**Background**

An operator of parcel-sorting lines needs a brushless DC motor to drive small rollers and diverters. It runs the lines itself, two shifts a day, and its own workshop does and pays for the repairs. The motor will be made by a small electric-motor maker that has no coil-winding machine and no money for casting dies. It should be a mid-priced product. About 1,500 are needed a year.

**Goals**

- 200 W at 4000 rpm, continuously, in both directions, from 24 V DC.
- 1.2 N m for a few seconds when a line starts.
- 20,000 running hours between bearing changes.
- Bearings and position sensors can be replaced without rewinding the motor.

**Constraints**

- Shaft: 6 mm in diameter, standing 18 mm out from the mounting face, for hubs held by a set screw. It carries 60 N sideways at the middle of its free length and 20 N along it, either way. It must survive 250 N from a hand at its tip.
- Mounting face: a 24 mm pilot, 2.5 mm high, and threads for the gearheads and brackets in use. These are four M3 on a 36 mm circle at 45°, four M4 on 40 mm at 0°, and three M4 on 55 mm at 30°. Some mating plates have sharp-edged holes.
- The motor is bolted to an aluminium plate at least 200 mm square.
- Size: within 70 mm in diameter and 120 mm behind the face, cable exit included. Mass: at most 1.5 kg.
- Dry, dusty halls up to 40 °C; IP40.
- Existing driver: three phases, 30 A limit, and a 5 V supply for three open-collector position signals, 120 electrical degrees apart. Leads leave at the rear and end in a three-pole power plug and a five-way signal plug.

# The design

**What 200 W at 24 V asks for**

At 4000 rpm (419 rad/s), 200 W is 0.48 N m. The driver stops at 30 A, so a 1.2 N m start needs at least 0.04 N m/A. The supply sets the upper bound: back-EMF and winding drop must stay below 24 V at 4000 rpm.

On the shaft, 60 N acts 10.25 mm in front of the face. With bearing centres 5.5 and 86 mm behind the face, the front one takes 60 × 96.25 / 80.5 = 72 N and the rear one 12 N.

**Rotor inside, coils against the wall**

An outer rotor gives more torque for its length, but its coils sit on a hub and lose heat through one end only. With the rotor inside, the stack is bonded into the housing and heat has a short way out. I take the inner rotor.

Four poles give 133 Hz at 4000 rpm. Eight would allow a thinner yoke but double the frequency in the sheet. Six teeth with one coil each need only six coils, whose ends stay short; a distributed winding would have overlapping ends.

The stack is 100 sheets of 0.5 mm M400-50A, 50 mm long, with a 29 mm bore. The rotor is 28 mm over its wrap, so the air gap is 0.5 mm. I estimate 0.55 mWb in a tooth, which is 1.5 T over 7.5 × 50 mm.

**Thirteen turns**

Two coils in series give 26 turns a phase. For a sine wave, 2 pole pairs × 26 × 0.55 mWb × √3 × 0.955 is 0.047 N m/A; I count on 0.046. Rated torque then takes about 11 A with the losses. Back-EMF at 4000 rpm is 19.3 V and the warm winding drops 2 V, which leaves 2.7 V for the driver. Fourteen turns would leave about 1.3 V.

The wire is 1.12 mm copper, 1.2 over its enamel, in layers of four, four, three and two. The upper layers keep to the wide end of the slot, so a lane of 3.3 mm stays open between finished coils. The maker has no winder, so each coil is wound in place by hand. The lane would also pass a 2.2 mm winding needle.

**Holding magnets at speed**

Four N35SH arcs, 15 mm wide and 2.5 mm thick, are bonded to a solid steel core. At peak torque the bond carries 1.35 N m / 11.2 mm = 120 N over 3000 mm², or 0.04 MPa. At 5000 rpm unloaded, each 14.5 g arc adds an outward pull of about 45 N, or 0.06 MPa. A 0.3 mm glass-epoxy wrap backs it up. The arcs are crowned to R12 and thin toward their edges, which keeps cogging low. A brass ring in front and a brass bush behind take the balancing cuts, and their lugs space the magnets. Brass does not short the magnets' ends, as steel would.

**A 6 mm shaft that gets leaned on**

The shaft steps from 6 to 8 mm at a grinding undercut of 5.7 mm. The side load bends it there with 60 × 11.25 = 675 N mm, or 37 MPa, and peak torque adds 37 MPa of shear. The hand's 250 N gives 4750 N mm, or 261 MPa. That calls for 420 stainless, hardened and tempered to about 32 HRC, then ground. A straight knurl, 20 mm long, drives the core.

Both bearings are 608 C3. The front outer ring is bonded against its floor. The rear one slides, and a wave washer pushes it with 52 N/mm × 0.6 mm = 31 N, 23 N at the least. A 20 N push rearwards therefore does not, by itself, lift the rotor off its front seat.

**A tube between two caps**

A one-piece cast housing needs a die that 1,500 a year does not repay. Two caps turned from 6061 bar clamp a plain steel tube of 59 × 57 mm. An aluminium tube would grow 57 × 11×10⁻⁶ × 80 K = 0.05 mm more than the stack and pull at the bond. Steel caps would add nearly 0.3 kg and break the mass limit.

Four M3 × 85 tie screws run through the yoke. Outside the tube, with their 6.5 mm counterbores, they would take the caps to about 70 mm, which is all the room there is. Inside, they cost iron: the 3.4 mm holes leave about 2.9 mm of yoke, where half a tooth's flux gives 1.9 T over a short length. The screws also cross that flux, and with the caps and tube they would form shorted turns. Glass-epoxy shoulder washers under the heads break the loop.

Tightened to 0.7 N m, each screw pulls about 0.7 / (0.2 × 3 mm) = 1.2 kN. The tube's end land is 0.4 mm wide between its broken edges, and bears 64 MPa.

**Timing without adjustment**

A packaged encoder behind the cap would add length and cost for a resolution that the driver cannot use. Three latching Hall sensors fit inside. Reading the rotor magnets would put them 10 mm deeper among the coil ends, so a separate four-pole ring sits on the rear bush. Sensors 60° apart give 120 electrical degrees.

Nothing is trimmed. Flats and lugs clock the ring to the magnets, though the bush would also fit a quarter turn off and must be bonded with its flats toward the north magnets; a key on each end insulator clocks each cap to the teeth; pegs and screws place the sensors. I allow 4 electrical degrees of play, which costs well under 1% of the average torque.

**Eight leads through one hole**

The stiff coil wire runs past the tie screws, so the loose phase leads start well inside them. Three 16 AWG and five 26 AWG leads leave through one M12 gland, whose grommet grips each lead. All eight have ETFE insulation. The five thin ones are soldered to the sensor board, and a block of epoxy cast over the joints holds them. A small plug rated at 85 °C would not last there, in about 100 °C.

**How the pieces are made**

The caps, tube, shaft, core and brass hubs are turned, with each bearing seat and its spigot cut in one chucking. Sheets, at 150,000 a year, justify a progressive die. The end insulators and sensor holder need small moulds only. Slot liners are laser-cut film, folded hot. Bearings, magnets, sensors, washers, gland and plugs are bought.

**Assembly and repair**

The stator is stacked, lined, wound, spliced and varnished, then bonded into the tube. The rotor is balanced before its bearings go on. The board, with its leads already soldered on, and the wave washer go into the rear cap; stator, rotor and front cap follow from the front. Tie screws, gland and plugs come last.

For new bearings, the tie screws come out and the rotor leaves forwards with the front cap, the leads untouched. A puller has 2.5 mm between the sensor bush and the rear bearing. The front bond must first be softened with heat. For new sensors the rear cap comes off, which means taking the gland and both plugs off the leads. The board is then changed whole, with its five leads.

**Check against the brief**

- 200 W at 4000 rpm, 24 V, both ways: met on calculated voltage; continuous heat to be tested on a 200 mm aluminium plate. Copper loses 11² × 0.18 Ω = 22 W warm. With about 8 W in the iron, 3 W of friction and 3 W of eddy currents in tube and magnets, I estimate 36 W in all and windings at 122 °C in 40 °C air. Leads and sleeves are rated at 150 °C, which leaves 28 K. Types for 125 °C would leave only 3 K, and insulation that softens there can short a phase and burn. The PET slot liners, class 130 °C, leave only 8 K on this estimate; they must become a 155 °C film such as PEN.
- 1.2 N m start: about 1.35 N m expected on average at 30 A; to be tested. At the worst rotor angle that is 1.35 × 0.866 / 0.955 = 1.22 N m, and 4° of sensor error leaves 1.17 N m: missed there. The stack must grow by about five sheets, and the magnets and their core by the same 2.5 mm, which costs the driver 1 V.
- 20,000 h: fatigue life is about 45,000 h, from a 3.3 kN rating and an equivalent load of about 150 N (72 N sideways, 58 N along the shaft at the highest preload). Grease life is to be worked out at the bearings' measured temperature, then tested.
- Repair without rewinding: met, with the heated bond and the soldered power plug as its price.
- Shaft loads: met. Tripled for the undercut's notch, 37 MPa of bending in service is 111 MPa, against a fatigue limit near 400 MPa; 261 MPa under the hand stays below a yield near 750 MPa. The preload, 23 N at the least, exceeds the 20 N.
- Mounting face and shaft sizes: met, with a 24 × 2.5 mm pilot; four M3 on 36 mm at 45°, four M4 on 40 mm at 0° and three M4 on 55 mm at 30°; and a 6 mm shaft, 18 mm out, with a flat. The pilot's root is relieved for sharp-edged plates.
- Size: met, 63 mm across and 105.5 mm behind the face with the gland.
- Mass: met by estimate, 1.3 kg.
- IP40: to be tested. There is no shaft seal; dust reaches the front bearing's own seal.
- Driver signals and plugs: met by layout; the edges are to be compared with the back-EMF on each motor.
- Price: not costed; parts, die, moulds and winding hours must be priced before release. Forming coils in place without a winder is the least certain labour.

design.py (build123d, millimetres) builds the pieces and their assembly, and ends with product, the parts list, where each made piece names the folder of its shop programs. Part 1 of 2:

FILE: design.py
"""Round 63 mm brushless DC motor, 24 V, 200 W at 4000 rpm: six slots, four poles, three Hall sensors.

In the motor's own frame z runs from the mounting face to the rear, and the leads leave on the -y side.
"""

import math

from build123d import *


# Housing
CAP_D = 63
FRONT_L, TUBE_L, REAR_L = 16, 59, 17
TUBE_D = 59
TUBE_BORE = 57  # H7
SPIGOT_D, SPIGOT_L = TUBE_BORE - 0.02, 2.5  # centres each cap in the tube
FRONT_SPIGOT_L, STACK_GAP = 2.2, 0.3  # the front one ends short of the stack, so the cap seats on the tube alone
CAVITY_D = 54
SEAM = 0.3  # the tube's broken edge, where it meets a cap
# A key on each end insulator enters a keyway in the cap: the caps fit one way only, with the tie holes in line
KEY_W, KEY_PLAY, KEY_FROM_R, KEY_TO_R, KEY_ANGLE = 2.5, 0.1, 23.5, 28.2, 90
KEYWAY_R, KEYWAY_FILLET, KEYWAY_SPARE = 28.8, 1.1, 1
EDGE = 0.4
LEAD_IN = 0.3
ROLL = 10

# Mounting face
PILOT_D, PILOT_H = 24, 2.5
PILOT_RELIEF_DEPTH, PILOT_RELIEF_W, PILOT_RELIEF_FILLET = 0.25, 1.2, 0.2  # as DIN 509 E, so that a sharp-edged plate seats
PILOT_RELIEF_RAMP = 0.7
SHAFT_HOLE_D = 11.5
FRONT_WALL = 10
THREAD_DEPTH, DRILL_DEPTH = 7, 8.1  # blind, so that no screw reaches the coils
PITCH = {2.5: 0.45, 3: 0.5, 4: 0.7, 12: 1.5}  # ISO 261 coarse threads, and the gland's fine one
DRILL_POINT = 118
TIE_PCD, TIE_COUNT, TIE_START, TIE_M, TIE_SINK_D = 49.5, 4, 45, 3, 4
TIE_ENTRY_D = 3.8  # the countersink on the inner side, which the tie screw enters
MOUNTS = [  # thread, circle, count, first angle, countersink
    (4, 40, 4, 0, 5),
    (3, 36, 4, 45, 4),
    (4, 55, 3, 30, 6),
]

# Bearings and tie screws
BEARING_BORE, BEARING_D, BEARING_W = 8, 22, 7  # ISO 15 size 608
INNER_RING_D, OUTER_RING_BORE, SEAL_T, SEAL_SETBACK = 12.2, 18, 0.6, 0.2
BALLS, BALL_D, BALL_PCD, BALL_PLAY = 7, 4, 15, 0.01
SEAT_D = BEARING_D + 0.02  # H7: bonded at the front, sliding at the rear
FRONT_SEAT_Z = 2
RELIEF_D, LIP = 18, 1  # the seat's floor bears on the outer ring only
END_WALL = 1.7
WAVE_D, WAVE_BORE, WAVE_T, WAVES = 21.5, 16.5, 0.25, 3  # 52 N/mm
WAVE_FREE, WAVE_GAP = 1.6, 0.8  # 31 N of preload, 23 to 38 N over the parts' scatter
WAVE_OPENING = 0.2  # the bearings' minus widths and their end play open the gap by this
WAVE_SINK = 0.2  # the washer is drawn higher than the gap by its squeeze, this far into the bearing and the rest into the cap
TIE_L, TIE_SHANK_D, TIE_THREAD_L, TIE_POINT = 85, 2.7, 12, 0.5  # longer than ISO 4762 goes in M3; the thread is rolled
TIE_HEAD_D, TIE_HEAD_H, HEX_ACROSS, HEX_DEPTH = 5.5, 3, 2.5, 1.6  # ISO 4762 head
TIE_HOLE_D, TIE_COUNTERBORE_D = 3.4, 6.5  # in the stack and in the rear cap
# Each tie screw runs through the yoke's flux; a shoulder washer keeps it from closing a shorted turn with the caps and the tube
WASHER_D, WASHER_BORE, WASHER_T, NECK_D, NECK_L, NECK_HOLE_D = 6, 3.1, 0.5, 3.7, 1.2, 3.9

# Inside of the rear cap
REAR_WALL = 5
BOSS_D, CHANNEL_D = 26.4, 53.5
SOLDER_RELIEF_D, SOLDER_RELIEF_DEPTH = 41, 2  # keeps the board's joints and tracks off the cap
SOLDER_RELIEF_START, SOLDER_RELIEF_ARC = -25, 195

# Cable gland, EN 62444 M12 x 1.5: its nut squeezes an eight-way grommet onto the leads, which holds them and shuts the exit
EXIT_R, EXIT_ANGLE = 19.6, 270
GLAND_M, GLAND_THREAD_L, GLAND_BORE, GLAND_ACROSS, GLAND_HEX_H, GLAND_H = 12, 5, 7.5, 14, 3, 9
NUT_Z, NUT_HEX_H, NUT_THREAD_L, NUT_H, NUT_DOME = 4.5, 6.5, 5.5, 9, 2
GROMMET_D, GROMMET_L, GROMMET_Z, GROMMET_SQUEEZE = 9.5, 7.5, 5, 0.8  # drawn free, this far into the nut's cone

# Shaft and rotor
SHAFT_D, SHAFT_OUT, SHAFT_CHAMFER = 6, 18, 0.5
CENTRE_D, CENTRE_PILOT_D, CENTRE_DEPTH, CENTRE_ANGLE = 2.65, 1.25, 2.5, 60  # DIN 332 A1.25
FLAT_DEPTH, FLAT_L = 0.5, 12  # for the load's set screw
ROTOR_ANGLE = 325  # where the flat points
JOURNAL_D = BEARING_BORE + 0.004  # k5: it takes 6 um on average of the 8 to 23 um that a C3 bearing has
JOURNAL_Z = 1
UNDERCUT_W, UNDERCUT_DEPTH = 1.1, 0.15  # run-out for the grinding wheel
HUB_BORE = 10  # H7 in the core, the balance ring and the bush
BODY_D = HUB_BORE - 0.02  # f7: it centres the core, and the balance ring and the bush are bonded on it
KNURL_D, KNURL_L = HUB_BORE + 0.08, 20  # over the crests of the straight knurl that drives the core
# The magnets are magnetised parallel, and thin toward their edges: that keeps cogging to 0.013 N m
POLES, MAGNET_W, MAGNET_T, CROWN_R = 4, 15, 2.5, 12  # north and south outward in turn
ROTOR_D, WRAP_T = 28, 0.3
BOND = 0.02  # glue line
MAGNET_D = ROTOR_D - 2 * WRAP_T
CORE_D = MAGNET_D - 2 * MAGNET_T
RING_D, RING_W = 26, 4  # the balance ring, and the sensor bush's flange
LUG_H, LUG_PLAY = 2, 0.1  # lugs on both stand between the magnets and space them
LUG_BORE, LUG_GAP = CORE_D + 2 * LUG_PLAY, MAGNET_W + LUG_PLAY
BUSH_D, BUSH_L = 17, 11.5  # it ends 2.5 short of the rear bearing, for a puller's claws
SENSOR_RING_D, SENSOR_RING_BORE, SENSOR_RING_W = 26, 14, 4
SENSOR_RING_FLATS = 12  # the south poles of the ring's rim are in line with the flats of its bore, and the north magnets with the bush's

# Stator
SHEET_T, SHEETS = 0.5, 100  # over coat and bond; a sheet more or less keeps the stack within 0.25 of its length
STATOR_D, STATOR_BORE = TUBE_BORE - 0.05, 29
TEETH, FIRST_TOOTH, TOOTH_W, MOUTH_W = 6, 30, 7.5, 2.8
SHOE_R, YOKE_R = 15.6, 21.3  # the winding window, along a tooth
SLOT_FILLET, SLOT_BACK_FILLET, TIP_FILLET = 0.5, 3, 0.3
PEG_D, PEG_L, PEG_PLAY, PEG_RS = 2, 2.5, 0.2, (24.75, -24)  # unlike radii, so that both keys lie on one side
LINER_T, LINER_CUFF, LINER_LIP = 0.25, 0.7, 3.3
INSULATOR_D, INSULATOR_T, INSULATOR_H, INSULATOR_FILLET = 52.5, 1.5, 7, 0.8
FLANGE_T, FLANGE_W, FLANGE_H, WALL_GAP = 1, 13, 5.2, 10.5  # the walls that keep a coil on its tooth
NOTCH_D = 4.5  # round a tie screw
DRAFT = 0.5
DISC_D, DISC_BORE, DISC_T = 45, 24, 0.25

# Winding: 13 turns a tooth, opposite coils in series, star connected
WIRE_D, ENAMEL, WIRE_BEND = 1.1, 0.05, 1.7  # the copper of a 1.12 wire, which is 1.2 over its enamel
ROW_PITCH, LAYER_PITCH, OUTER_ROW_R = 1.3, 1.25, 20.4
LAYERS = ((0, 1, 2, 3), (3, 2, 1, 0), (0, 1, 2), (1, 0))  # each one's rows as they are laid, counted from the yoke
LINK_R, LINK_HIGH_R, LANE_BEND, TAIL_BEND = 20.4, 21.4, 5, 14  # the lanes over the coil ends
LINK_ANGLES, LINK_DROP = (42, 64, 76, 95, 116, 138), 70  # a link's corners, and where it steps down under the next
STAR_POINT_R, STAR_ANGLE = 17.2, 190
TAIL_L, LAP_START = 5, 2  # a second coil starts this far across its tooth, which keeps the link's splice from the tie screw
SLEEVE_L, SLEEVE_T, BUTT_L = 8, 0.4, 6  # the butt splice of a lead, and its sleeve
SPLICE_L, SPLICE_T, TAPE_W, TAPE_T = 2.5, 0.25, 3, 0.1  # the splice of a link, and its tape
PHASES = {  # first coil's tooth, the way its tail runs to the gland (0: straight to the rear), colour
    "U": (30, -1, "yellow"),
    "V": (150, 1, "green"),
    "W": (270, 0, "blue"),
}

# Hall unit, as seen from the front
BOARD_T, BOARD_D, BOARD_BORE, BOARD_ARC, BOARD_FILLET = 1.6, 52.5, BOSS_D + 0.8, 210, 1
BOARD_SCREW_M, BOARD_SCREW_L, BOARD_HEAD_D, BOARD_HEAD_H = 2.5, 6, 5, 2.1  # ISO 7045
BOARD_SCREW_R, BOARD_SCREW_ANGLES = 23, (12, 90, 168)
BOARD_HOLE_D = 2.7
# The timing is built in: flats and lugs clock the ring to the magnets, and pegs, screws and the key clock the sensors to the teeth.
# Their play adds up to 4 electrical degrees at worst, which costs 0.3% of the torque.
# Sensors U, V and W stand behind teeth of V, W and U and go low at a south pole of the ring, so each rises as the driver
# is to switch its own phase on; forward is anticlockwise, seen on the shaft's end
HALL_R, HALL_ANGLES = 15.4, (30, 90, 150)  # 120 electrical degrees apart
HALL_T, HALL_W, HALL_H, HALL_LEG, HALL_PITCH = 1.5, 4, 3, 0.4, 1.27  # TO-92S package
HALL_HOLE_D, HALL_LEG_PROUD = 0.75, 0.8
HALL_INSET = 1  # of a sensor's middle from the ring's rear face
TOWER_T, TOWER_W, HALL_PLAY, LEG_SLOT_T, LEG_SLOT_W = 3.6, 6.2, 0.2, 1, 3.4
WEB_R, WEB_W, WEB_T, ROOT_FILLET = 18.4, 3.6, 1.2, 0.4
HOLDER_PEG_D, HOLDER_PEG_R, HOLDER_PEG_ANGLES = 1.5, 19, (60, 120)
CAPACITOR_R, CAPACITOR_TURN = 15.3, 21  # each sensor's 0603 lies along the ring, its pads 0.8 inside the web
# The leads are soldered to the board, as a small plug would not stand the heat; a block of epoxy cast over the joints holds them
BLOCK_R, BLOCK_SETBACK, BLOCK_W, BLOCK_L, BLOCK_H = 19.2, 1, 7.5, 4, 3.4
BLOCK_LEAD_H, BLOCK_LEAD_PITCH, BLOCK_LEAD_L = 2.125, 1.25, 2.5  # the leads' height over the board, their pitch, and their straight part outside the block

# Leads
PHASE_LEAD_D, HALL_LEAD_D = 2.1, 1  # 16 and 26 AWG with thin ETFE insulation, 150 C
HALL_COLOURS = ("red", "black", "yellow", "green", "blue")  # +5 V, ground, sensors U, V, W
PHASE_BEND, PHASE_SLANT = 6.5, 30  # a side lead's splice lies at this angle, which keeps it well inside the tie screw
HALL_BENDS = ((3.7, 0), (4, 0), (3.7, 12), (4, 27), (5, 39))  # radius and slant of the bend into the gland
PHASE_RING, PHASE_STEP, HALL_RING, HALL_STEP = 2.1, 75, 2.8, 30  # how the leads lie in the grommet
SWAY_HEADING, PLUG_HEADING = 55, 90  # of the loose ends
PHASE_SWAY = {"U": (22.5, 131, 10.5), "V": (13.5, 122.5, 8.5), "W": (15.5, 129, 5.5)}  # a point that each loose end passes
HALL_SWAY = ((6, 145, 17), (8.5, 144, 11.5), (9.5, 146.5, 12.5), (5.5, 150.5, 5.5), (7, 140.5, 16))
POWER_PLUG_AT, SIGNAL_PLUG_AT = (25, 158), (10.5, 172)
POWER_PLUG, POWER_PITCH = (12, 12, 5.3), 3.5  # Amass MR30
SIGNAL_PLUG, SIGNAL_PITCH = (14.8, 7.5, 4.1), 2.5  # JST XH, five ways

# Stations along the axis
LENGTH = FRONT_L + TUBE_L + REAR_L
REAR_Z = FRONT_L + TUBE_L
SPIGOT_END_Z = FRONT_L + FRONT_SPIGOT_L
STACK_Z, STACK_L = SPIGOT_END_Z + STACK_GAP, SHEETS * SHEET_T
REAR_SEAT_Z = LENGTH - END_WALL - WAVE_GAP - BEARING_W
SHOULDER_Z, SHAFT_END_Z = FRONT_SEAT_Z + BEARING_W, REAR_SEAT_Z + BEARING_W
UNDERCUTS = ((SHAFT_D, JOURNAL_Z - UNDERCUT_W), (BEARING_BORE, SHOULDER_Z - UNDERCUT_W), (BEARING_BORE, REAR_SEAT_Z))
KNURL_Z = STACK_Z + (STACK_L - KNURL_L) / 2
BUSH_Z = STACK_Z + STACK_L
SENSOR_RING_Z = BUSH_Z + BUSH_L - SENSOR_RING_W
FLOOR_Z = LENGTH - REAR_WALL
TOWER_H = round(FLOOR_Z - BOARD_T - (BUSH_Z + BUSH_L - HALL_INSET) + HALL_H / 2, 2)
BOSS_H = REAR_SEAT_Z - REAR_Z  # from the rear cap's shoulder
KEYWAY_L = {"front": INSULATOR_H + KEYWAY_SPARE, "rear": BUSH_Z + INSULATOR_H + KEYWAY_SPARE - REAR_Z + SPIGOT_L}  # from the spigot's end
TOOTH_ANGLE = 360 / TEETH

# A coil's levels, from the front of the stack
FIRST_SIDE = TOOTH_W / 2 + LINER_T + ROW_PITCH / 2
FIRST_END = INSULATOR_T + ENAMEL + WIRE_D / 2
RISER_R = OUTER_ROW_R + ROW_PITCH
CROWN = STACK_L + FIRST_END + len(LAYERS) * LAYER_PITCH  # the highest end turn; the crossings add a level
LINK_LOW = CROWN + LAYER_PITCH
LINK_HIGH = LINK_LOW + LAYER_PITCH + SPLICE_T + TAPE_T
SLEEVE_Z = LINK_HIGH + LAYER_PITCH / 2 + PHASE_LEAD_D / 2 + SLEEVE_T
TAIL_Z = {"U": LINK_HIGH + LAYER_PITCH, "V": SLEEVE_Z, "W": SLEEVE_Z + LAYER_PITCH}  # U passes under the Hall board's leads
STAR_Z = LINK_HIGH + WIRE_BEND
STAR_SPREAD = WIRE_D / math.sqrt(3)
STAR_BUNDLE_D = 2 * STAR_SPREAD + WIRE_D

# The coils' ends are dressed and varnished down, 1.5 clear of the sensors' towers and the tie screws
STAR_LANES = {  # corners (angle, radius, level) from a second coil to the star point, and the wire's place in the bundle there
    "U": ([(221, 18.6, LINK_HIGH)], 40),
    "V": ([(angle, 16.9, CROWN) for angle in range(350, 200, -23)], 160),
    "W": ([(angle, LINK_R, LINK_HIGH) for angle in (130, 148, 166)], 280),
}

ON_BASE = (Align.CENTER, Align.CENTER, Align.MIN)
FROM_TOP = (Align.CENTER, Align.CENTER, Align.MAX)


def polar(r, angle, z=0):
    return Vector(r * math.cos(math.radians(angle)), r * math.sin(math.radians(angle)), z)


def turned(point, angle):
    return Vector(point).rotate(Axis.Z, angle)


def circle_angles(count, start=0):
    return [start + k * 360 / count for k in range(count)]


def point_depth(d, angle=DRILL_POINT):
    return d / 2 / math.tan(math.radians(angle / 2))


def outline(corners):
    """A face through corners (x, y, fillet radius)."""
    with BuildSketch(mode=Mode.PRIVATE) as sketch:
        with BuildLine():
            Polyline([corner[:2] for corner in corners], close=True)
        make_face()
        for x, y, radius in corners:
            if radius:
                fillet(sketch.vertices().sort_by_distance((x, y, 0))[0], radius)
    return sketch.sketch


def half_section(corners):
    """The face to revolve about z, through corners (diameter, z, chamfer); the chamfer may be left off."""
    with BuildSketch(Plane.XZ, mode=Mode.PRIVATE) as sketch:
        with BuildLine():
            Polyline([(d / 2, z) for d, z, *_ in corners], close=True)
        make_face()
        for d, z, *size in corners:
            if size:
                chamfer(sketch.vertices().sort_by_distance((d / 2, z, 0))[0], size[0])
    return sketch.sketch


def ring(d, bore, width, edge=0):
    with BuildPart() as part:
        with BuildSketch():
            Circle(d / 2)
            Circle(bore / 2, mode=Mode.SUBTRACT)
        extrude(amount=width)
        if edge:
            chamfer(part.edges().filter_by(GeomType.CIRCLE), edge)
    return part.part


def sector(inner, outer, start, end):
    with BuildSketch(mode=Mode.PRIVATE) as sketch:
        with BuildLine():
            inside = CenterArc((0, 0), inner, start, end - start)
            outside = CenterArc((0, 0), outer, start, end - start)
            Line(inside @ 0, outside @ 0)
            Line(inside @ 1, outside @ 1)
        make_face()
    return sketch.sketch


def blind_thread(m, sink_d):
    """The room of a countersunk, tapped blind hole that runs toward +z."""
    drill = m - PITCH[m]
    with BuildPart(mode=Mode.PRIVATE) as hole:
        revolve(half_section([
            (0, 0), (sink_d, 0), (m, (sink_d - m) / 2), (m, THREAD_DEPTH), (drill, THREAD_DEPTH),
            (drill, DRILL_DEPTH), (0, DRILL_DEPTH + point_depth(drill))]), Axis.Z)
    return hole.part


def keyway():
    """Its section, from the cavity out through the spigot."""
    with BuildSketch(mode=Mode.PRIVATE) as sketch:
        with Locations(polar((KEY_FROM_R + KEYWAY_R) / 2, KEY_ANGLE)):
            RectangleRounded(KEYWAY_R - KEY_FROM_R, KEY_W + KEY_PLAY, KEYWAY_FILLET, KEY_ANGLE)
    return sketch.sketch


def make_front_cap():
    root = PILOT_D - 2 * PILOT_RELIEF_DEPTH
    with BuildPart() as cap:
        revolve(half_section([
            (SHAFT_HOLE_D, -PILOT_H), (PILOT_D, -PILOT_H, LEAD_IN), (PILOT_D, -PILOT_RELIEF_W),
            (root, PILOT_RELIEF_RAMP - PILOT_RELIEF_W), (root, 0), (CAP_D, 0, EDGE),
            (CAP_D, FRONT_L, LEAD_IN), (SPIGOT_D, FRONT_L), (SPIGOT_D, SPIGOT_END_Z, LEAD_IN),
            (CAVITY_D, SPIGOT_END_Z, LEAD_IN), (CAVITY_D, FRONT_WALL), (SEAT_D, FRONT_WALL, EDGE),
            (SEAT_D, FRONT_SEAT_Z), (RELIEF_D, FRONT_SEAT_Z), (RELIEF_D, LIP - PILOT_H),
            (SHAFT_HOLE_D, LIP - PILOT_H)]), Axis.Z)
        fillet(cap.edges().filter_by(GeomType.CIRCLE).filter_by_position(Axis.Z, 0, 0).sort_by(SortBy.RADIUS)[0], PILOT_RELIEF_FILLET)
        extrude(Pos(Z=SPIGOT_END_Z) * keyway(), -KEYWAY_L["front"], mode=Mode.SUBTRACT)
        for m, circle, count, start, sink_d in MOUNTS:
            hole = blind_thread(m, sink_d)
            with PolarLocations(circle / 2, count, start):
                add(hole, mode=Mode.SUBTRACT)
        with Locations(Plane.XY.reverse()), PolarLocations(TIE_PCD / 2, TIE_COUNT, TIE_START):
            CounterSinkHole(TIE_M / 2, TIE_SINK_D / 2, FRONT_WALL, 90)
        with Locations((0, 0, FRONT_WALL)), PolarLocations(TIE_PCD / 2, TIE_COUNT, TIE_START):
            Cone(0, TIE_ENTRY_D / 2, TIE_ENTRY_D / 2, align=FROM_TOP, mode=Mode.SUBTRACT)
    return cap.part


def make_rear_cap():
    """z = 0 is the shoulder that meets the tube."""
    floor = REAR_L - REAR_WALL
    with BuildPart() as cap:
        revolve(half_section([
            (0, REAR_L), (CAP_D, REAR_L, EDGE), (CAP_D, 0, LEAD_IN), (SPIGOT_D, 0), (SPIGOT_D, -SPIGOT_L, LEAD_IN),
            (CAVITY_D, -SPIGOT_L, LEAD_IN), (CAVITY_D, BOSS_H), (SEAT_D, BOSS_H, EDGE),
            (SEAT_D, REAR_L - END_WALL), (0, REAR_L - END_WALL)]), Axis.Z)
        with BuildSketch(Plane.XY.offset(BOSS_H)):
            Circle(CHANNEL_D / 2)
            Circle(BOSS_D / 2, mode=Mode.SUBTRACT)
        extrude(amount=floor - BOSS_H, mode=Mode.SUBTRACT)
        with BuildSketch(Plane.XY.offset(floor)):
            add(sector(BOSS_D / 2, SOLDER_RELIEF_D / 2, SOLDER_RELIEF_START, SOLDER_RELIEF_START + SOLDER_RELIEF_ARC))
            with PolarLocations((SOLDER_RELIEF_D + BOSS_D) / 4, 2, SOLDER_RELIEF_START, SOLDER_RELIEF_ARC, endpoint=True):
                Circle((SOLDER_RELIEF_D - BOSS_D) / 4)
        extrude(amount=SOLDER_RELIEF_DEPTH, mode=Mode.SUBTRACT)
        extrude(Pos(Z=-SPIGOT_L) * keyway(), KEYWAY_L["rear"], mode=Mode.SUBTRACT)
        with Locations(polar(EXIT_R, EXIT_ANGLE, REAR_L)):
            CounterSinkHole(GLAND_M / 2, GLAND_M / 2 + LEAD_IN, REAR_WALL, 90)
        with Locations((0, 0, REAR_L)), PolarLocations(TIE_PCD / 2, TIE_COUNT, TIE_START):
            CounterBoreHole(NECK_HOLE_D / 2, TIE_COUNTERBORE_D / 2, TIE_HEAD_H + WASHER_T, REAR_WALL)
        with Locations([polar(BOARD_SCREW_R, angle, REAR_L) for angle in BOARD_SCREW_ANGLES]):
            Hole(BOARD_SCREW_M / 2, REAR_WALL)
    return cap.part


def make_tube():
    with BuildPart() as tube:
        revolve(half_section([(TUBE_BORE, 0, LEAD_IN), (TUBE_D, 0, SEAM), (TUBE_D, TUBE_L, SEAM), (TUBE_BORE, TUBE_L, LEAD_IN)]), Axis.Z)
    return tube.part


def make_shaft():
    """z = 0 is the mounting face; the flat looks along +x."""
    cone = point_depth(CENTRE_D - CENTRE_PILOT_D, CENTRE_ANGLE)
    centre = [(CENTRE_D, 0), (CENTRE_PILOT_D, cone), (CENTRE_PILOT_D, CENTRE_DEPTH), (0, CENTRE_DEPTH + point_depth(CENTRE_PILOT_D))]
    with BuildPart() as shaft:
        revolve(half_section([
            *[(d, depth - SHAFT_OUT) for d, depth in reversed(centre)],
            (SHAFT_D, -SHAFT_OUT, SHAFT_CHAMFER), (SHAFT_D, JOURNAL_Z), (JOURNAL_D, JOURNAL_Z, EDGE),
            (JOURNAL_D, SHOULDER_Z), (BODY_D, SHOULDER_Z, LEAD_IN), (BODY_D, REAR_SEAT_Z, LEAD_IN),
            (JOURNAL_D, REAR_SEAT_Z), (JOURNAL_D, SHAFT_END_Z, EDGE),
            *[(d, SHAFT_END_Z - depth) for d, depth in centre]]), Axis.Z)
        with Locations((0, 0, KNURL_Z)):
            Cylinder(KNURL_D / 2, KNURL_L, align=ON_BASE)
        for d, z in UNDERCUTS:
            with BuildSketch(Plane.XY.offset(z)):
                Circle(BODY_D / 2)
                Circle(d / 2 - UNDERCUT_DEPTH, mode=Mode.SUBTRACT)
            extrude(amount=UNDERCUT_W, mode=Mode.SUBTRACT)
        with Locations((SHAFT_D - FLAT_DEPTH, 0, -SHAFT_OUT)):
            Box(SHAFT_D, SHAFT_D, FLAT_L, align=ON_BASE, mode=Mode.SUBTRACT)
    return shaft.part


def make_rotor_core():
    return ring(CORE_D - 2 * BOND, HUB_BORE, STACK_L, LEAD_IN)


def lugged_hub(outside):
    """z = 0 lies on the core, and the lugs reach over it. outside: the corners from the flange's far edge to the bore."""
    with BuildPart() as hub:
        revolve(half_section([(HUB_BORE, 0, LEAD_IN), (LUG_BORE, 0), (LUG_BORE, -LUG_H), (RING_D, -LUG_H, LEAD_IN), *outside]), Axis.Z)
        with BuildSketch():
            for angle in circle_angles(POLES)[:POLES // 2]:
                Rectangle(ROTOR_D, LUG_GAP, angle)
        extrude(amount=-LUG_H, mode=Mode.SUBTRACT)
    return hub.part


def make_balance_ring():
    return lugged_hub([(RING_D, RING_W, LEAD_IN), (HUB_BORE, RING_W, LEAD_IN)])


def make_sensor_bush():
    """Its flange is the rotor's second balancing plane."""
    seat, step = SENSOR_RING_BORE - 2 * BOND, BUSH_L - SENSOR_RING_W
    with BuildPart() as bush:
        add(lugged_hub([(RING_D, RING_W, LEAD_IN), (BUSH_D, RING_W), (BUSH_D, step), (seat, step), (seat, BUSH_L, LEAD_IN), (HUB_BORE, BUSH_L, LEAD_IN)]))
        with BuildSketch(Plane.XY.offset(step)):
            Circle(BUSH_D / 2)
            Rectangle(SENSOR_RING_FLATS - 2 * BOND, BUSH_D, mode=Mode.SUBTRACT)
        extrude(amount=SENSOR_RING_W, mode=Mode.SUBTRACT)
    return bush.part


def make_magnet():
    with BuildPart() as magnet:
        with BuildSketch():
            with Locations((MAGNET_D / 2 - CROWN_R, 0)):
                Circle(CROWN_R)
            Rectangle(MAGNET_D, MAGNET_W, align=(Align.MIN, Align.CENTER), mode=Mode.INTERSECT)
            Circle(CORE_D / 2, mode=Mode.SUBTRACT)
        extrude(amount=STACK_L)
        chamfer(magnet.edges().filter_by(Axis.X), LEAD_IN)
    return magnet.part


def make_rotor_wrap():
    """The tape lies on the magnets' crowns and spans the gaps between them."""
    x, y = MAGNET_D / 2 - CROWN_R + math.sqrt(CROWN_R ** 2 - MAGNET_W ** 2 / 4), MAGNET_W / 2
    with BuildPart() as wrap:
        with BuildSketch():
            with BuildLine():
                for angle in circle_angles(POLES):
                    crown = ThreePointArc(turned((x, -y), angle), polar(MAGNET_D / 2, angle), turned((x, y), angle))
                    Line(crown @ 1, turned((x, -y), angle + 360 / POLES))
            inside = make_face()
            offset(amount=WRAP_T, kind=Kind.INTERSECTION)
            add(inside, mode=Mode.SUBTRACT)
        extrude(amount=STACK_L)
    return wrap.part


def make_sensor_magnet():
    with BuildPart() as magnet:
        with BuildSketch():
            Circle(SENSOR_RING_D / 2)
            add(Circle(SENSOR_RING_BORE / 2, mode=Mode.PRIVATE) & Rectangle(SENSOR_RING_FLATS, SENSOR_RING_D, mode=Mode.PRIVATE), mode=Mode.SUBTRACT)
        extrude(amount=SENSOR_RING_W)
        chamfer(magnet.faces().filter_by(Plane.XY).edges(), LEAD_IN)
    return magnet.part


def make_inner_ring():
    """With the balls on it."""
    with BuildPart() as inner:
        revolve(half_section([(BEARING_BORE, 0, LEAD_IN), (INNER_RING_D, 0), (INNER_RING_D, BEARING_W), (BEARING_BORE, BEARING_W, LEAD_IN)]), Axis.Z)
        with Locations((0, 0, BEARING_W / 2)), PolarLocations(BALL_PCD / 2, BALLS, 180 / BALLS):
            Sphere(BALL_D / 2)
    return inner.part


def make_outer_ring():
    with BuildPart() as outer:
        revolve(half_section([(OUTER_RING_BORE, 0), (BEARING_D, 0, LEAD_IN), (BEARING_D, BEARING_W, LEAD_IN), (OUTER_RING_BORE, BEARING_W)]), Axis.Z)
        with Locations((0, 0, BEARING_W / 2)):
            Torus(BALL_PCD / 2, BALL_D / 2 + BALL_PLAY, mode=Mode.SUBTRACT)
    return outer.part


def make_bearing_seal():
    return ring(OUTER_RING_BORE, INNER_RING_D + SEAL_SETBACK, SEAL_T)


def make_wave_washer():
    rise = WAVE_FREE - WAVE_OPENING - WAVE_T
    rims = [Edge.make_spline([polar(d / 2, a, rise * math.sin(math.radians(WAVES * a / 2)) ** 2) for a in circle_angles(8 * WAVES)], periodic=True)
            for d in (WAVE_BORE, WAVE_D)]
    with BuildPart() as washer:
        extrude(Face.make_surface_from_curves(*rims), WAVE_T, dir=(0, 0, 1))
    return washer.part


def slot_corners(side):
    """Corners round the slot that lies along +x, from those of one side, which are given along and across their tooth."""
    half = [(*tuple(turned((u, v), -TOOTH_ANGLE / 2))[:2], radius) for u, v, radius in side]
    return half + [(x, -y, radius) for x, y, radius in reversed(half) if abs(y) > 1e-6]


def across_to_mouth(u, offset=0):
    """How far across a tooth, at u along it, a line lies that runs offset beside the middle of the slot."""
    half = math.radians(TOOTH_ANGLE / 2)
    return u * math.tan(half) - offset / math.cos(half)


def slot_wall(inset, lip_end):
    """One side of a slot's wall, moved inward by inset, from under the shoe to the middle of the yoke."""
    shoe, yoke, flank = SHOE_R + inset, YOKE_R - inset, TOOTH_W / 2 + inset
    return [(shoe, lip_end, 0), (shoe, flank, SLOT_FILLET - inset), (yoke, flank, SLOT_FILLET - inset),
            (yoke, across_to_mouth(yoke), SLOT_BACK_FILLET - inset)]


def slot_punch():
    """A slot with its mouth, which runs on into the bore."""
    start, tip = STATOR_BORE / 2 - MOUTH_W, across_to_mouth(SHOE_R, MOUTH_W / 2)
    return slot_corners([(start, across_to_mouth(start, MOUTH_W / 2), SLOT_FILLET), (SHOE_R, tip, TIP_FILLET), *slot_wall(0, tip)[1:]])


def make_lamination():
    slot = outline(slot_punch())
    with BuildPart() as lamination:
        with BuildSketch():
            Circle(STATOR_D / 2)
            Circle(STATOR_BORE / 2, mode=Mode.SUBTRACT)
            with PolarLocations(0, TEETH, FIRST_TOOTH - TOOTH_ANGLE / 2):
                add(slot, mode=Mode.SUBTRACT)
            with PolarLocations(TIE_PCD / 2, TIE_COUNT, TIE_START):
                Circle(TIE_HOLE_D / 2, mode=Mode.SUBTRACT)
            with Locations([polar(r, KEY_ANGLE) for r in PEG_RS]):
                Circle(PEG_D / 2, mode=Mode.SUBTRACT)
        extrude(amount=SHEET_T)
    return lamination.part


def make_slot_liner():
    outside, inside = (slot_corners(slot_wall(inset, TOOTH_W / 2 + LINER_LIP)) for inset in (0, LINER_T))
    with BuildPart() as liner:
        extrude(outline(outside + inside[::-1]), STACK_L + 2 * LINER_CUFF, dir=(0, 0, 1))
    return liner.part


def make_end_insulator():
    """z = 0 lies on the stack."""
    slot = outline(slot_punch())
    back = YOKE_R + FLANGE_T
    inner = slot_corners([(YOKE_R, WALL_GAP / 2, 0), (YOKE_R, across_to_mouth(YOKE_R), SLOT_BACK_FILLET)])
    outer = slot_corners([(back, WALL_GAP / 2, 0), (back, across_to_mouth(back), SLOT_BACK_FILLET + FLANGE_T)])
    wall = outline(outer + inner[::-1])
    with BuildPart() as insulator:
        with BuildSketch():
            Circle(INSULATOR_D / 2)
            Circle(STATOR_BORE / 2, mode=Mode.SUBTRACT)
            with PolarLocations(0, TEETH, FIRST_TOOTH - TOOTH_ANGLE / 2):
                add(slot, mode=Mode.SUBTRACT)
            with PolarLocations(TIE_PCD / 2 + NOTCH_D / 2, TIE_COUNT, TIE_START):
                SlotOverall(2 * NOTCH_D - PEG_D / 2, NOTCH_D, mode=Mode.SUBTRACT)
        extrude(amount=INSULATOR_T)
        # The wire bends over a rounded edge on each flank of a tooth
        with BuildSketch(Plane.YZ.offset(SHOE_R + SLOT_FILLET)):
            with Locations((0, INSULATOR_T)):
                Rectangle(TOOTH_W, 2 * INSULATOR_FILLET)
            RectangleRounded(TOOTH_W, 2 * INSULATOR_T, INSULATOR_FILLET, mode=Mode.SUBTRACT)
        rounding = extrude(amount=YOKE_R - SHOE_R - 2 * SLOT_FILLET, mode=Mode.PRIVATE)
        with PolarLocations(0, TEETH, FIRST_TOOTH):
            add(rounding, mode=Mode.SUBTRACT)
        with BuildSketch(Plane.XY.offset(INSULATOR_T)), PolarLocations(SHOE_R - FLANGE_T / 2, TEETH, FIRST_TOOTH):
            Rectangle(FLANGE_T, FLANGE_W)
        extrude(amount=FLANGE_H - INSULATOR_T, taper=DRAFT)
        with BuildSketch(Plane.XY.offset(INSULATOR_T)), PolarLocations(0, TEETH, FIRST_TOOTH - TOOTH_ANGLE / 2):
            add(wall)
        extrude(amount=INSULATOR_H - INSULATOR_T, taper=DRAFT)
        with BuildSketch(), Locations(polar((KEY_FROM_R + KEY_TO_R) / 2, KEY_ANGLE)):
            RectangleRounded(KEY_TO_R - KEY_FROM_R, KEY_W, SLOT_FILLET, KEY_ANGLE)
        extrude(amount=INSULATOR_H, taper=DRAFT)
        chamfer(insulator.faces().filter_by(Plane.XY).group_by(Axis.Z)[-1].sort_by(Axis.Y)[-1].edges(), LEAD_IN)
        with Locations([polar(r, KEY_ANGLE) for r in PEG_RS]):
            Cylinder((PEG_D - PEG_PLAY) / 2, PEG_L, align=FROM_TOP)
        chamfer(insulator.edges().group_by(Axis.Z)[0], LEAD_IN)
    return insulator.part


def coil_turns(height, start=0):
    """Corners (point, bend radius) of the turns round a tooth along +x, from start across it; the last one rises to that height.
    The wire changes row and layer at the rear, where each end turn lies on those that it meets or crosses."""
    places = [(layer, row) for layer, rows in enumerate(LAYERS) for row in rows]
    corners, laid = [], []
    u, side, radius, last_row = RISER_R, start, WIRE_BEND, -1
    for layer, row in places:
        level = max([0] + [top + LAYER_PITCH for from_row, to_row, top in laid if (from_row - last_row) * (to_row - row) <= 0])
        laid.append((last_row, row, level))
        rear, front = STACK_L + FIRST_END + level, -FIRST_END - layer * LAYER_PITCH
        corners.append((Vector(u, side, rear), radius))
        u, side, radius, last_row = OUTER_ROW_R - row * ROW_PITCH, FIRST_SIDE + layer * LAYER_PITCH, WIRE_BEND + layer * LAYER_PITCH, row
        corners += [(Vector(u, -side, rear), radius), (Vector(u, -side, front), radius), (Vector(u, side, front), radius)]
    return corners + [(Vector(u, side, height), WIRE_BEND)]


def phase_place(phase):
    """Of a lead, from the middle of the gland."""
    return polar(PHASE_RING, EXIT_ANGLE - PHASES[phase][1] * PHASE_STEP)


def hall_place(k):
    return polar(HALL_RING, EXIT_ANGLE + 180 + (k - (len(HALL_COLOURS) - 1) / 2) * HALL_STEP)


def bend_start(place, way, radius, slant):
    """Where a lead that runs along the ring starts its quarter turn into the gland, and its heading there."""
    heading = polar(1, EXIT_ANGLE + way * (90 - slant))
    return polar(EXIT_R, EXIT_ANGLE, FLOOR_Z) + place - (heading + (0, 0, 1)) * radius, heading


def tail_end(phase):
    """Where a phase's wire ends in its splice, and the way it points there."""
    tooth, way, _ = PHASES[phase]
    if not way:
        return polar(RISER_R, tooth, STACK_Z + TAIL_Z[phase]), Vector(0, 0, 1)
    start, heading = bend_start(phase_place(phase), way, PHASE_BEND, PHASE_SLANT)
    return Vector(start.X, start.Y, STACK_Z + TAIL_Z[phase]) - heading * SLEEVE_L / 2, heading


def coil_tail(phase):
    """From the splice to the first turn. The stiff wire goes past the tie screw, so no loose lead comes near it."""
    tooth, way, _ = PHASES[phase]
    tip = turned(tail_end(phase)[0], -tooth) - (0, 0, STACK_Z)
    if not way:
        return [(tip, 0)]
    return [(tip, 0), (Vector(RISER_R, tip.Y, tip.Z), TAIL_BEND), (Vector(RISER_R, 0, tip.Z), WIRE_BEND)]


def lead_coil_path(phase):
    """A phase's first coil: from its lead, round the tooth and half round the ring, to lie beside the second coil's start.
    The two coils are spliced there, not wound from one wire"""
    lap = WIRE_D - RISER_R
    lane = [(polar(LINK_HIGH_R, angle, LINK_HIGH) if angle < LINK_DROP else polar(LINK_R, angle, LINK_LOW), LANE_BEND) for angle in LINK_ANGLES]
    end = [(Vector(lap, TAIL_L + WIRE_D - LAP_START, LINK_LOW), LANE_BEND), (Vector(lap, WIRE_D - LAP_START, LINK_LOW), 0)]
    return coil_tail(phase) + coil_turns(LINK_HIGH) + lane + end


def star_coil_path(phase):
    """A phase's second coil: from the link, round the tooth and along its lane to the star point."""
    tooth, (corners, place) = PHASES[phase][0] + 180, STAR_LANES[phase]
    level = corners[0][2]
    joint = turned(Vector(STAR_POINT_R, 0) + polar(STAR_SPREAD, place), STAR_ANGLE - tooth)
    start = [(Vector(RISER_R, LAP_START - TAIL_L, LINK_LOW), 0), (Vector(RISER_R, LAP_START, LINK_LOW), WIRE_BEND)]
    end = [(joint + (0, 0, level), WIRE_BEND), (joint + (0, 0, STAR_Z + TAIL_L - WIRE_BEND), 0)]
    lane = [(polar(r, angle - tooth, z), LANE_BEND) for angle, r, z in corners]
    return start + coil_turns(level, LAP_START) + lane + end


def wire_bends(path):
    """Each bend of a wire: where it starts, the heading there, where it ends, the heading there, and its radius."""
    for (a, _), (b, radius), (c, _) in zip(path, path[1:], path[2:]):
        into, out = (b - a).normalized(), (c - b).normalized()
        leg = radius * math.tan(math.radians(into.get_angle(out)) / 2)
        yield b - into * leg, into, b + out * leg, out, radius


def wound(path):
    """The wire's section, drawn along each straight and turned round each bend."""
    def section(at, heading):
        return Face(Wire.make_circle(WIRE_D / 2, Plane(at, z_dir=heading)))

    lengths, at = [], path[0][0]
    for start, into, end, out, radius in wire_bends(path):
        axis = into.cross(out).normalized()
        lengths.append(Solid.extrude(section(at, into), start - at))
        lengths.append(Solid.revolve(section(start, into), into.get_angle(out), Axis(start + axis.cross(into) * radius, axis)))
        at = end
    with BuildPart() as coil:
        add(Solid.extrude(section(at, out), path[-1][0] - at).fuse(*lengths, glue=True, tol=0.001))
    return coil.part


def make_lead_coil(phase):
    return wound(lead_coil_path(phase))


def make_star_coil(phase):
    return wound(star_coil_path(phase))


def make_lead_splice():
    """As crimped: the coil's wire fills one half, and the lead's strands the other."""
    return ring(PHASE_LEAD_D, WIRE_D, BUTT_L)


def make_joint_sleeve():
    """As shrunk onto the splice and the lead."""
    return ring(PHASE_LEAD_D + 2 * SLEEVE_T, PHASE_LEAD_D, SLEEVE_L)


def make_link_splice():
    """As crimped: it is pressed in between the two wires."""
    with BuildPart() as splice:
        with BuildSketch(Plane.XZ):
            SlotCenterToCenter(WIRE_D, WIRE_D + 2 * SPLICE_T)
            Rectangle(WIRE_D, SPLICE_T, mode=Mode.SUBTRACT)
            with GridLocations(WIRE_D, 0, 2, 1):
                Circle(WIRE_D / 2, mode=Mode.SUBTRACT)
        extrude(amount=SPLICE_L / 2, both=True)
    return splice.part


def make_link_tape():
    with BuildPart() as tape:
        with BuildSketch(Plane.XZ):
            SlotCenterToCenter(WIRE_D, WIRE_D + 2 * (SPLICE_T + TAPE_T))
            SlotCenterToCenter(WIRE_D, WIRE_D + 2 * SPLICE_T, mode=Mode.SUBTRACT)
        extrude(amount=TAPE_W / 2, both=True)
    return tape.part


def make_star_splice():
    with BuildPart() as splice:
        with BuildSketch():
            Circle(STAR_BUNDLE_D / 2 + SPLICE_T)
            Circle(STAR_SPREAD, mode=Mode.SUBTRACT)
            with Locations([polar(STAR_SPREAD, place) for _, place in STAR_LANES.values()]):
                Circle(WIRE_D / 2, mode=Mode.SUBTRACT)
        extrude(amount=TAIL_L - WIRE_BEND)
    return splice.part


def make_star_sleeve():
    bore = STAR_BUNDLE_D + 2 * SPLICE_T
    with BuildPart() as sleeve:
        Cylinder(bore / 2 + SLEEVE_T, TAIL_L - WIRE_BEND + SLEEVE_T, align=ON_BASE)
        Cylinder(bore / 2, TAIL_L - WIRE_BEND, align=ON_BASE, mode=Mode.SUBTRACT)
    return sleeve.part


def make_insulating_disc():
    return ring(DISC_D, DISC_BORE, DISC_T)


def board_outline():
    with BuildSketch(mode=Mode.PRIVATE) as sketch:
        add(sector(BOARD_BORE / 2, BOARD_D / 2, 0, BOARD_ARC))
        with PolarLocations(BOARD_D / 2, TIE_COUNT, TIE_START):
            SlotOverall(BOARD_D - TIE_PCD + NOTCH_D, NOTCH_D, mode=Mode.SUBTRACT)
        fillet([v for v in sketch.vertices() if min(abs(Vector(v).length - d / 2) for d in (BOARD_BORE, BOARD_D)) < BOND], BOARD_FILLET)
    return sketch.sketch


def make_hall_board():
    shape = board_outline()
    with BuildPart() as board:
        with BuildSketch():
            add(shape)
            with Locations([polar(BOARD_SCREW_R, angle) for angle in BOARD_SCREW_ANGLES]):
                Circle(BOARD_HOLE_D / 2, mode=Mode.SUBTRACT)
            with Locations([turned((HALL_R, k * HALL_PITCH), angle) for angle in HALL_ANGLES for k in (-1, 0, 1)]):
                Circle(HALL_HOLE_D / 2, mode=Mode.SUBTRACT)
            with Locations([polar(HOLDER_PEG_R, angle) for angle in HOLDER_PEG_ANGLES]):
                Circle(HOLDER_PEG_D / 2, mode=Mode.SUBTRACT)
        extrude(amount=BOARD_T)
    return board.part


def make_sensor_holder():
    """z = 0 lies on the board."""
    towers = [Rot(Z=angle) * Pos(HALL_R) for angle in HALL_ANGLES]
    overrun = math.degrees(TOWER_W / 2 / WEB_R) - 1
    web = sector(WEB_R - WEB_W / 2, WEB_R + WEB_W / 2, HALL_ANGLES[0] - overrun, HALL_ANGLES[-1] + overrun)
    with BuildPart() as holder:
        extrude(web, WEB_T, dir=(0, 0, 1))
        with BuildSketch(), Locations(towers):
            Rectangle(TOWER_T, TOWER_W)
        extrude(amount=TOWER_H, taper=DRAFT)
        roots = holder.edges().filter_by(GeomType.LINE).filter_by_position(Axis.Z, WEB_T - BOND, WEB_T + BOND)
        fillet([edge for edge in roots if edge.length > TOWER_W / 2], ROOT_FILLET)
        with BuildSketch(Plane.XY.offset(TOWER_H - HALL_H)), Locations(towers):
            Rectangle(HALL_T + HALL_PLAY, HALL_W + HALL_PLAY)
        extrude(amount=HALL_H, taper=-DRAFT, mode=Mode.SUBTRACT)
        with BuildSketch(), Locations(towers):
            Rectangle(LEG_SLOT_T, LEG_SLOT_W)
        extrude(amount=TOWER_H - HALL_H, taper=-DRAFT, mode=Mode.SUBTRACT)
        with Locations([polar(HOLDER_PEG_R, angle) for angle in HOLDER_PEG_ANGLES]):
            Cylinder((HOLDER_PEG_D - PEG_PLAY) / 2, BOARD_T, align=FROM_TOP)
        chamfer(holder.edges().group_by(Axis.Z)[0], LEAD_IN)
    return holder.part


def make_hall_sensor():
    """The package stands on z = 0, with its sensing face toward -x."""
    with BuildPart() as sensor:
        Box(HALL_T, HALL_W, HALL_H, align=ON_BASE)
        chamfer(sensor.edges().filter_by(Axis.Z).group_by(Axis.X)[0], HALL_T / 2)
        with GridLocations(0, HALL_PITCH, 1, 3):
            Box(HALL_LEG, HALL_LEG, TOWER_H - HALL_H + BOARD_T + HALL_LEG_PROUD, align=FROM_TOP)
    return sensor.part


def make_lead_block():
    """It stands on z = 0, and the leads leave it at y = 0, toward +y."""
    with BuildPart() as block:
        Box(BLOCK_W, BLOCK_L, BLOCK_H, align=(Align.CENTER, Align.MAX, Align.MIN))
        chamfer(block.edges().group_by(Axis.Z)[-1], LEAD_IN)
    return block.part


def lead_plug(size, pitch, ways, lead_d):
    """A keyed housing that lies on z = 0; its leads enter at y = 0, and it mates toward +y."""
    width, length, height = size
    with BuildPart() as plug:
        Box(width, length, height, align=(Align.CENTER, Align.MIN, Align.MIN))
        chamfer(plug.edges().filter_by(Axis.Y).group_by(Axis.Z)[-1], height / 4)
        for y, depth in ((0, length / 4), (length, length / 2)):
            with Locations(Plane.XZ.offset(-y)), Locations((0, height / 2)), GridLocations(pitch, 0, ways, 1):
                Cylinder(lead_d / 2, 2 * depth, mode=Mode.SUBTRACT)
    return plug.part


def make_power_plug():
    return lead_plug(POWER_PLUG, POWER_PITCH, len(PHASES), PHASE_LEAD_D)


def make_signal_plug():
    return lead_plug(SIGNAL_PLUG, SIGNAL_PITCH, len(HALL_COLOURS), HALL_LEAD_D)


def make_gland():
    """z = 0 is the outer face of the cap."""
    with BuildPart() as gland:
        with BuildSketch():
            RegularPolygon(GLAND_ACROSS / 2, 6, major_radius=False)
            Circle(GLAND_BORE / 2, mode=Mode.SUBTRACT)
        extrude(amount=GLAND_HEX_H)
        revolve(half_section([
            (GLAND_BORE, -GLAND_THREAD_L, EDGE), (GLAND_M, -GLAND_THREAD_L, EDGE), (GLAND_M, GLAND_H, LEAD_IN),
            (GROMMET_D, GLAND_H, LEAD_IN), (GROMMET_D, GROMMET_Z), (GLAND_BORE, GROMMET_Z)]), Axis.Z)
    return gland.part


def make_gland_nut():
    shoulder = GROMMET_Z + GROMMET_L - GROMMET_SQUEEZE - NUT_Z
    with BuildPart() as nut:
        Cylinder(GLAND_ACROSS / 2 - LEAD_IN, NUT_H, align=ON_BASE)
        fillet(nut.edges().sort_by(Axis.Z)[-1], NUT_DOME)
        with BuildSketch():
            RegularPolygon(GLAND_ACROSS / 2, 6, major_radius=False)
        extrude(amount=NUT_HEX_H)
        revolve(half_section([
            (0, 0), (GLAND_M, 0), (GLAND_M, NUT_THREAD_L), (GROMMET_D, NUT_THREAD_L), (GROMMET_D, shoulder),
            (GLAND_BORE, shoulder + (GROMMET_D - GLAND_BORE) / 2), (GLAND_BORE, NUT_H), (0, NUT_H)]), Axis.Z, mode=Mode.SUBTRACT)
    return nut.part


def make_grommet():
    """A hole for each lead, which the squeeze closes on it."""
    with BuildPart() as grommet:
        with BuildSketch():
            Circle(GROMMET_D / 2)
            with Locations([phase_place(phase) for phase in PHASES]):
                Circle(PHASE_LEAD_D / 2, mode=Mode.SUBTRACT)
            with Locations([hall_place(k) for k in range(len(HALL_COLOURS))]):
                Circle(HALL_LEAD_D / 2, mode=Mode.SUBTRACT)
        extrude(amount=GROMMET_L)
    return grommet.part


def make_tie_screw():
    run_out = TIE_THREAD_L - TIE_L
    with BuildPart() as screw:
        revolve(half_section([
            (0, -TIE_L), (TIE_M, -TIE_L, TIE_POINT), (TIE_M, run_out), (TIE_SHANK_D, run_out), (TIE_SHANK_D, 0),
            (TIE_HEAD_D, 0), (TIE_HEAD_D, TIE_HEAD_H, LEAD_IN), (0, TIE_HEAD_H)]), Axis.Z)
        with BuildSketch(Plane.XY.offset(TIE_HEAD_H)):
            RegularPolygon(HEX_ACROSS / 2, 6, major_radius=False)
        extrude(amount=-HEX_DEPTH, mode=Mode.SUBTRACT)
    return screw.part


def make_shoulder_washer():
    """z = 0 lies under the screw's head."""
    with BuildPart() as washer:
        revolve(half_section([
            (WASHER_BORE, 0), (WASHER_D, 0), (WASHER_D, -WASHER_T), (NECK_D, -WASHER_T),
            (NECK_D, -WASHER_T - NECK_L), (WASHER_BORE, -WASHER_T - NECK_L)]), Axis.Z)
    return washer.part


def make_board_screw():
    cross_l, cross_w, cross_depth = 2.6, 0.6, 1.2
    with BuildPart() as screw:
        Cylinder(BOARD_HEAD_D / 2, BOARD_HEAD_H, align=ON_BASE)
        fillet(screw.edges().sort_by(Axis.Z)[-1], BOARD_HEAD_H / 2)
        Cylinder(BOARD_SCREW_M / 2, BOARD_SCREW_L, align=FROM_TOP)
        chamfer(screw.edges().sort_by(Axis.Z)[0], LEAD_IN)
        with BuildSketch(Plane.XY.offset(BOARD_HEAD_H)):
            Rectangle(cross_l, cross_w)
            Rectangle(cross_w, cross_l)
        extrude(amount=-cross_depth, mode=Mode.SUBTRACT)
    return screw.part

def joint_place(phase, length):
    """Of a tube of that length whose middle is at the wire's end."""
    tip, heading = tail_end(phase)
    return MOTOR * Location(Plane(tip - heading * length / 2, z_dir=heading))


def way_of(place, heading):
    return list((place * Pos(heading)).position - place.position)


def lead(d, colour, inside, bend, place, sway, plug, across, depth):
    """A cable through points and headings in the motor's frame, round a bend to its place in the gland, past a point in the open and into its plug."""
    axis, heading = Vector(0, 0, 1), polar(1, PLUG_HEADING)
    inside = [*inside, *[(polar(EXIT_R, EXIT_ANGLE, z) + place, axis) for z in (inside[-1][0].Z + bend, LENGTH + NUT_Z + NUT_H)]]
    points = [((MOTOR * Pos(at)).position, way_of(MOTOR, way)) for at, way in inside]
    points += [(Vector(sway), polar(1, SWAY_HEADING)), *[((plug * Pos(across, y)).position, heading) for y in (-depth, depth)]]
    return {"d": d, "finish": f"{colour} plastic", "through": [["frame", list(at), list(way)] for at, way in points]}


def phase_lead(phase):
    tip, heading = tail_end(phase)
    inside, across = [(tip, heading), (tip + heading * SLEEVE_L / 2, heading)], (1 - list(PHASES).index(phase)) * POWER_PITCH
    return lead(PHASE_LEAD_D, PHASES[phase][2], inside, PHASE_BEND, phase_place(phase), PHASE_SWAY[phase], POWER_PLUG_PLACE, across, POWER_PLUG[1] / 4)


def hall_lead(k):
    row = k - (len(HALL_COLOURS) - 1) / 2
    start, free = ((LEAD_BLOCK_PLACE * Pos(-row * BLOCK_LEAD_PITCH, y, BLOCK_LEAD_H)).position for y in (0, BLOCK_LEAD_L))
    heading = (free - start).normalized()
    inside = [(start, heading), (free, heading), bend_start(hall_place(k), -1, *HALL_BENDS[k])]
    return lead(HALL_LEAD_D, HALL_COLOURS[k], inside, HALL_BENDS[k][0], hall_place(k), HALL_SWAY[k], SIGNAL_PLUG_PLACE, -row * SIGNAL_PITCH, SIGNAL_PLUG[1] / 4)


def copies(name, count):
    return [f"{name}-{k + 1}" for k in range(count)]


MOTOR = Location(Plane((0, 0, CAP_D / 2), x_dir=(-1, 0, 0), z_dir=(0, 1, 0))) * Rot(Z=-ROLL)
ROTOR = MOTOR * Rot(Z=ROTOR_ANGLE)
STACK = MOTOR * Pos(Z=STACK_Z)
EXIT = MOTOR * Pos(polar(EXIT_R, EXIT_ANGLE, LENGTH))
BOARD_PLACE = Pos(Z=FLOOR_Z) * Rot(Y=180)
LEAD_BLOCK_PLACE = BOARD_PLACE * Rot(Z=BOARD_ARC) * Pos(BLOCK_R, -BLOCK_SETBACK, BOARD_T)
POWER_PLUG_PLACE, SIGNAL_PLUG_PLACE = (Pos(*at, size[2] / 2) * Rot(Z=PLUG_HEADING - 90) for at, size in ((POWER_PLUG_AT, POWER_PLUG), (SIGNAL_PLUG_AT, SIGNAL_PLUG)))

if __name__ == "__main__":
    lamination, liner, insulator = make_lamination(), make_slot_liner(), make_end_insulator()
    magnet = make_magnet()
    inner_ring, outer_ring, seal = make_inner_ring(), make_outer_ring(), make_bearing_seal()
    lead_splice, sleeve, link_splice, link_tape = make_lead_splice(), make_joint_sleeve(), make_link_splice(), make_link_tape()
    sensor, board_screw = make_hall_sensor(), make_board_screw()
    tie_screw, shoulder_washer = make_tie_screw(), make_shoulder_washer()
    ties = [MOTOR * Pos(polar(TIE_PCD / 2, a, LENGTH - TIE_HEAD_H)) for a in circle_angles(TIE_COUNT, TIE_START)]
    board, star = MOTOR * BOARD_PLACE, STACK * Rot(Z=STAR_ANGLE) * Pos(STAR_POINT_R, 0, STAR_Z)
    tooth = {phase: STACK * Rot(Z=angle) for phase, (angle, _, _) in PHASES.items()}
    laps = [tooth[phase] * Pos(WIRE_D / 2 - RISER_R, (TAIL_L + WIRE_BEND) / 2 - LAP_START, LINK_LOW) for phase in PHASES]

    assembly = Compound(children=[
        MOTOR * make_front_cap(),  # Front cap-1
        MOTOR * Pos(Z=FRONT_L) * make_tube(),  # Body tube-1
        MOTOR * Pos(Z=REAR_Z) * make_rear_cap(),  # Rear cap-1
        *[place * tie_screw for place in ties],  # Tie screw
        *[place * shoulder_washer for place in ties],  # Shoulder washer
        MOTOR * Pos(Z=FRONT_WALL) * make_insulating_disc(),  # Insulating disc-1
        EXIT * make_gland(),  # Gland body-1
        EXIT * Pos(Z=GROMMET_Z) * make_grommet(),  # Grommet-1
        EXIT * Pos(Z=NUT_Z) * make_gland_nut(),  # Gland nut-1
        *[STACK * Pos(Z=k * SHEET_T) * lamination for k in range(SHEETS)],  # Lamination
        *[STACK * Rot(Z=a) * Pos(Z=-LINER_CUFF) * liner for a in circle_angles(TEETH, FIRST_TOOTH - TOOTH_ANGLE / 2)],  # Slot liner
        STACK * Rot(Y=180) * insulator,  # End insulator-1
        STACK * Pos(Z=STACK_L) * insulator,  # End insulator-2
        tooth["U"] * make_lead_coil("U"),  # Coil U1-1
        tooth["V"] * make_lead_coil("V"),  # Coil V1-1
        tooth["W"] * make_lead_coil("W"),  # Coil W1-1
        tooth["U"] * Rot(Z=180) * make_star_coil("U"),  # Coil U2-1
        tooth["V"] * Rot(Z=180) * make_star_coil("V"),  # Coil V2-1
        tooth["W"] * Rot(Z=180) * make_star_coil("W"),  # Coil W2-1
        *[joint_place(phase, BUTT_L) * lead_splice for phase in PHASES],  # Lead splice
        *[joint_place(phase, SLEEVE_L) * sleeve for phase in PHASES],  # Joint sleeve
        *[lap * link_splice for lap in laps],  # Link splice
        *[lap * link_tape for lap in laps],  # Link tape
        star * make_star_splice(),  # Star splice-1
        star * make_star_sleeve(),  # Star sleeve-1
        ROTOR * make_shaft(),  # Shaft-1
        ROTOR * Pos(Z=STACK_Z) * make_rotor_core(),  # Rotor core-1
        *[ROTOR * Pos(Z=STACK_Z) * Rot(Z=a) * magnet for a in circle_angles(POLES)],  # Rotor magnet
        ROTOR * Pos(Z=STACK_Z) * make_rotor_wrap(),  # Rotor wrap-1
        ROTOR * Pos(Z=STACK_Z) * Rot(X=180) * make_balance_ring(),  # Balance ring-1
        ROTOR * Pos(Z=BUSH_Z) * make_sensor_bush(),  # Sensor bush-1
        ROTOR * Pos(Z=SENSOR_RING_Z) * make_sensor_magnet(),  # Sensor magnet-1
        *[ROTOR * Pos(Z=z) * inner_ring for z in (FRONT_SEAT_Z, REAR_SEAT_Z)],  # Bearing inner ring
        *[MOTOR * Pos(Z=z) * outer_ring for z in (FRONT_SEAT_Z, REAR_SEAT_Z)],  # Bearing outer ring
        *[MOTOR * Pos(Z=z + side) * seal for z in (FRONT_SEAT_Z, REAR_SEAT_Z) for side in (SEAL_SETBACK, BEARING_W - SEAL_SETBACK - SEAL_T)],  # Bearing seal
        MOTOR * Pos(Z=SHAFT_END_Z - WAVE_SINK) * make_wave_washer(),  # Wave washer-1
        board * make_hall_board(),  # Hall board-1
        board * Pos(Z=BOARD_T) * make_sensor_holder(),  # Sensor holder-1
        *[board * Rot(Z=a) * Pos(HALL_R, 0, BOARD_T + TOWER_H - HALL_H) * sensor for a in HALL_ANGLES],  # Hall sensor
        *[board * Pos(polar(BOARD_SCREW_R, a, BOARD_T)) * board_screw for a in BOARD_SCREW_ANGLES],  # Board screw
        MOTOR * LEAD_BLOCK_PLACE * make_lead_block(),  # Lead block-1
        POWER_PLUG_PLACE * Pos(Z=-POWER_PLUG[2] / 2) * make_power_plug(),  # Power plug-1
        SIGNAL_PLUG_PLACE * Pos(Z=-SIGNAL_PLUG[2] / 2) * make_signal_plug(),  # Signal plug-1
    ])

    FRONT, REAR = [0, -1, 0], [0, 1, 0]
    BEARING = "deep-groove ball bearing 608-2RZ C3, 8 x 22 x 7"
    GLAND = "cable gland M12 x 1.5 with a multi-hole sealing insert, 3 x 2.1 and 5 x 1.0"
    laminations, liners, magnets = copies("Lamination", SHEETS), copies("Slot liner", TEETH), copies("Rotor magnet", POLES)
    butts, sleeves, splices, tapes = (copies(name, len(PHASES)) for name in ("Lead splice", "Joint sleeve", "Link splice", "Link tape"))
    sensors, coils = copies("Hall sensor", len(HALL_ANGLES)), [f"Coil {phase}{k}-1" for k in (1, 2) for phase in PHASES]

    product = {
        "name": "Brushless DC motor, 63 mm, 24 V, 200 W",
        "yearly": 1500,
        "pieces": {
            "Front cap": {"folder": "front_cap", "material": "aluminium 6061-T6", "finish": "aluminium",
                          "threads": [{"male": False, "d": TIE_M, "pitch": PITCH[TIE_M], "from": list(polar(TIE_PCD / 2, a)), "to": list(polar(TIE_PCD / 2, a, FRONT_WALL))}
                                      for a in circle_angles(TIE_COUNT, TIE_START)]},
            "Body tube": {"folder": "body_tube", "material": "mild steel S235", "finish": "black paint"},
            "Rear cap": {"folder": "rear_cap", "material": "aluminium 6061-T6", "finish": "aluminium",
                         "threads": [{"male": False, "d": GLAND_M, "pitch": PITCH[GLAND_M],
                                      "from": list(polar(EXIT_R, EXIT_ANGLE, REAR_L)), "to": list(polar(EXIT_R, EXIT_ANGLE, REAR_L - REAR_WALL))}]},
            "Shaft": {"folder": "shaft", "material": "stainless steel 420", "finish": "stainless steel"},
            "Rotor core": {"folder": "rotor_core", "material": "free-cutting steel 11SMnPb30", "finish": "steel"},
            "Balance ring": {"folder": "balance_ring", "material": "brass C360", "finish": "brass"},
            "Sensor bush": {"folder": "sensor_bush", "material": "brass C360", "finish": "brass"},
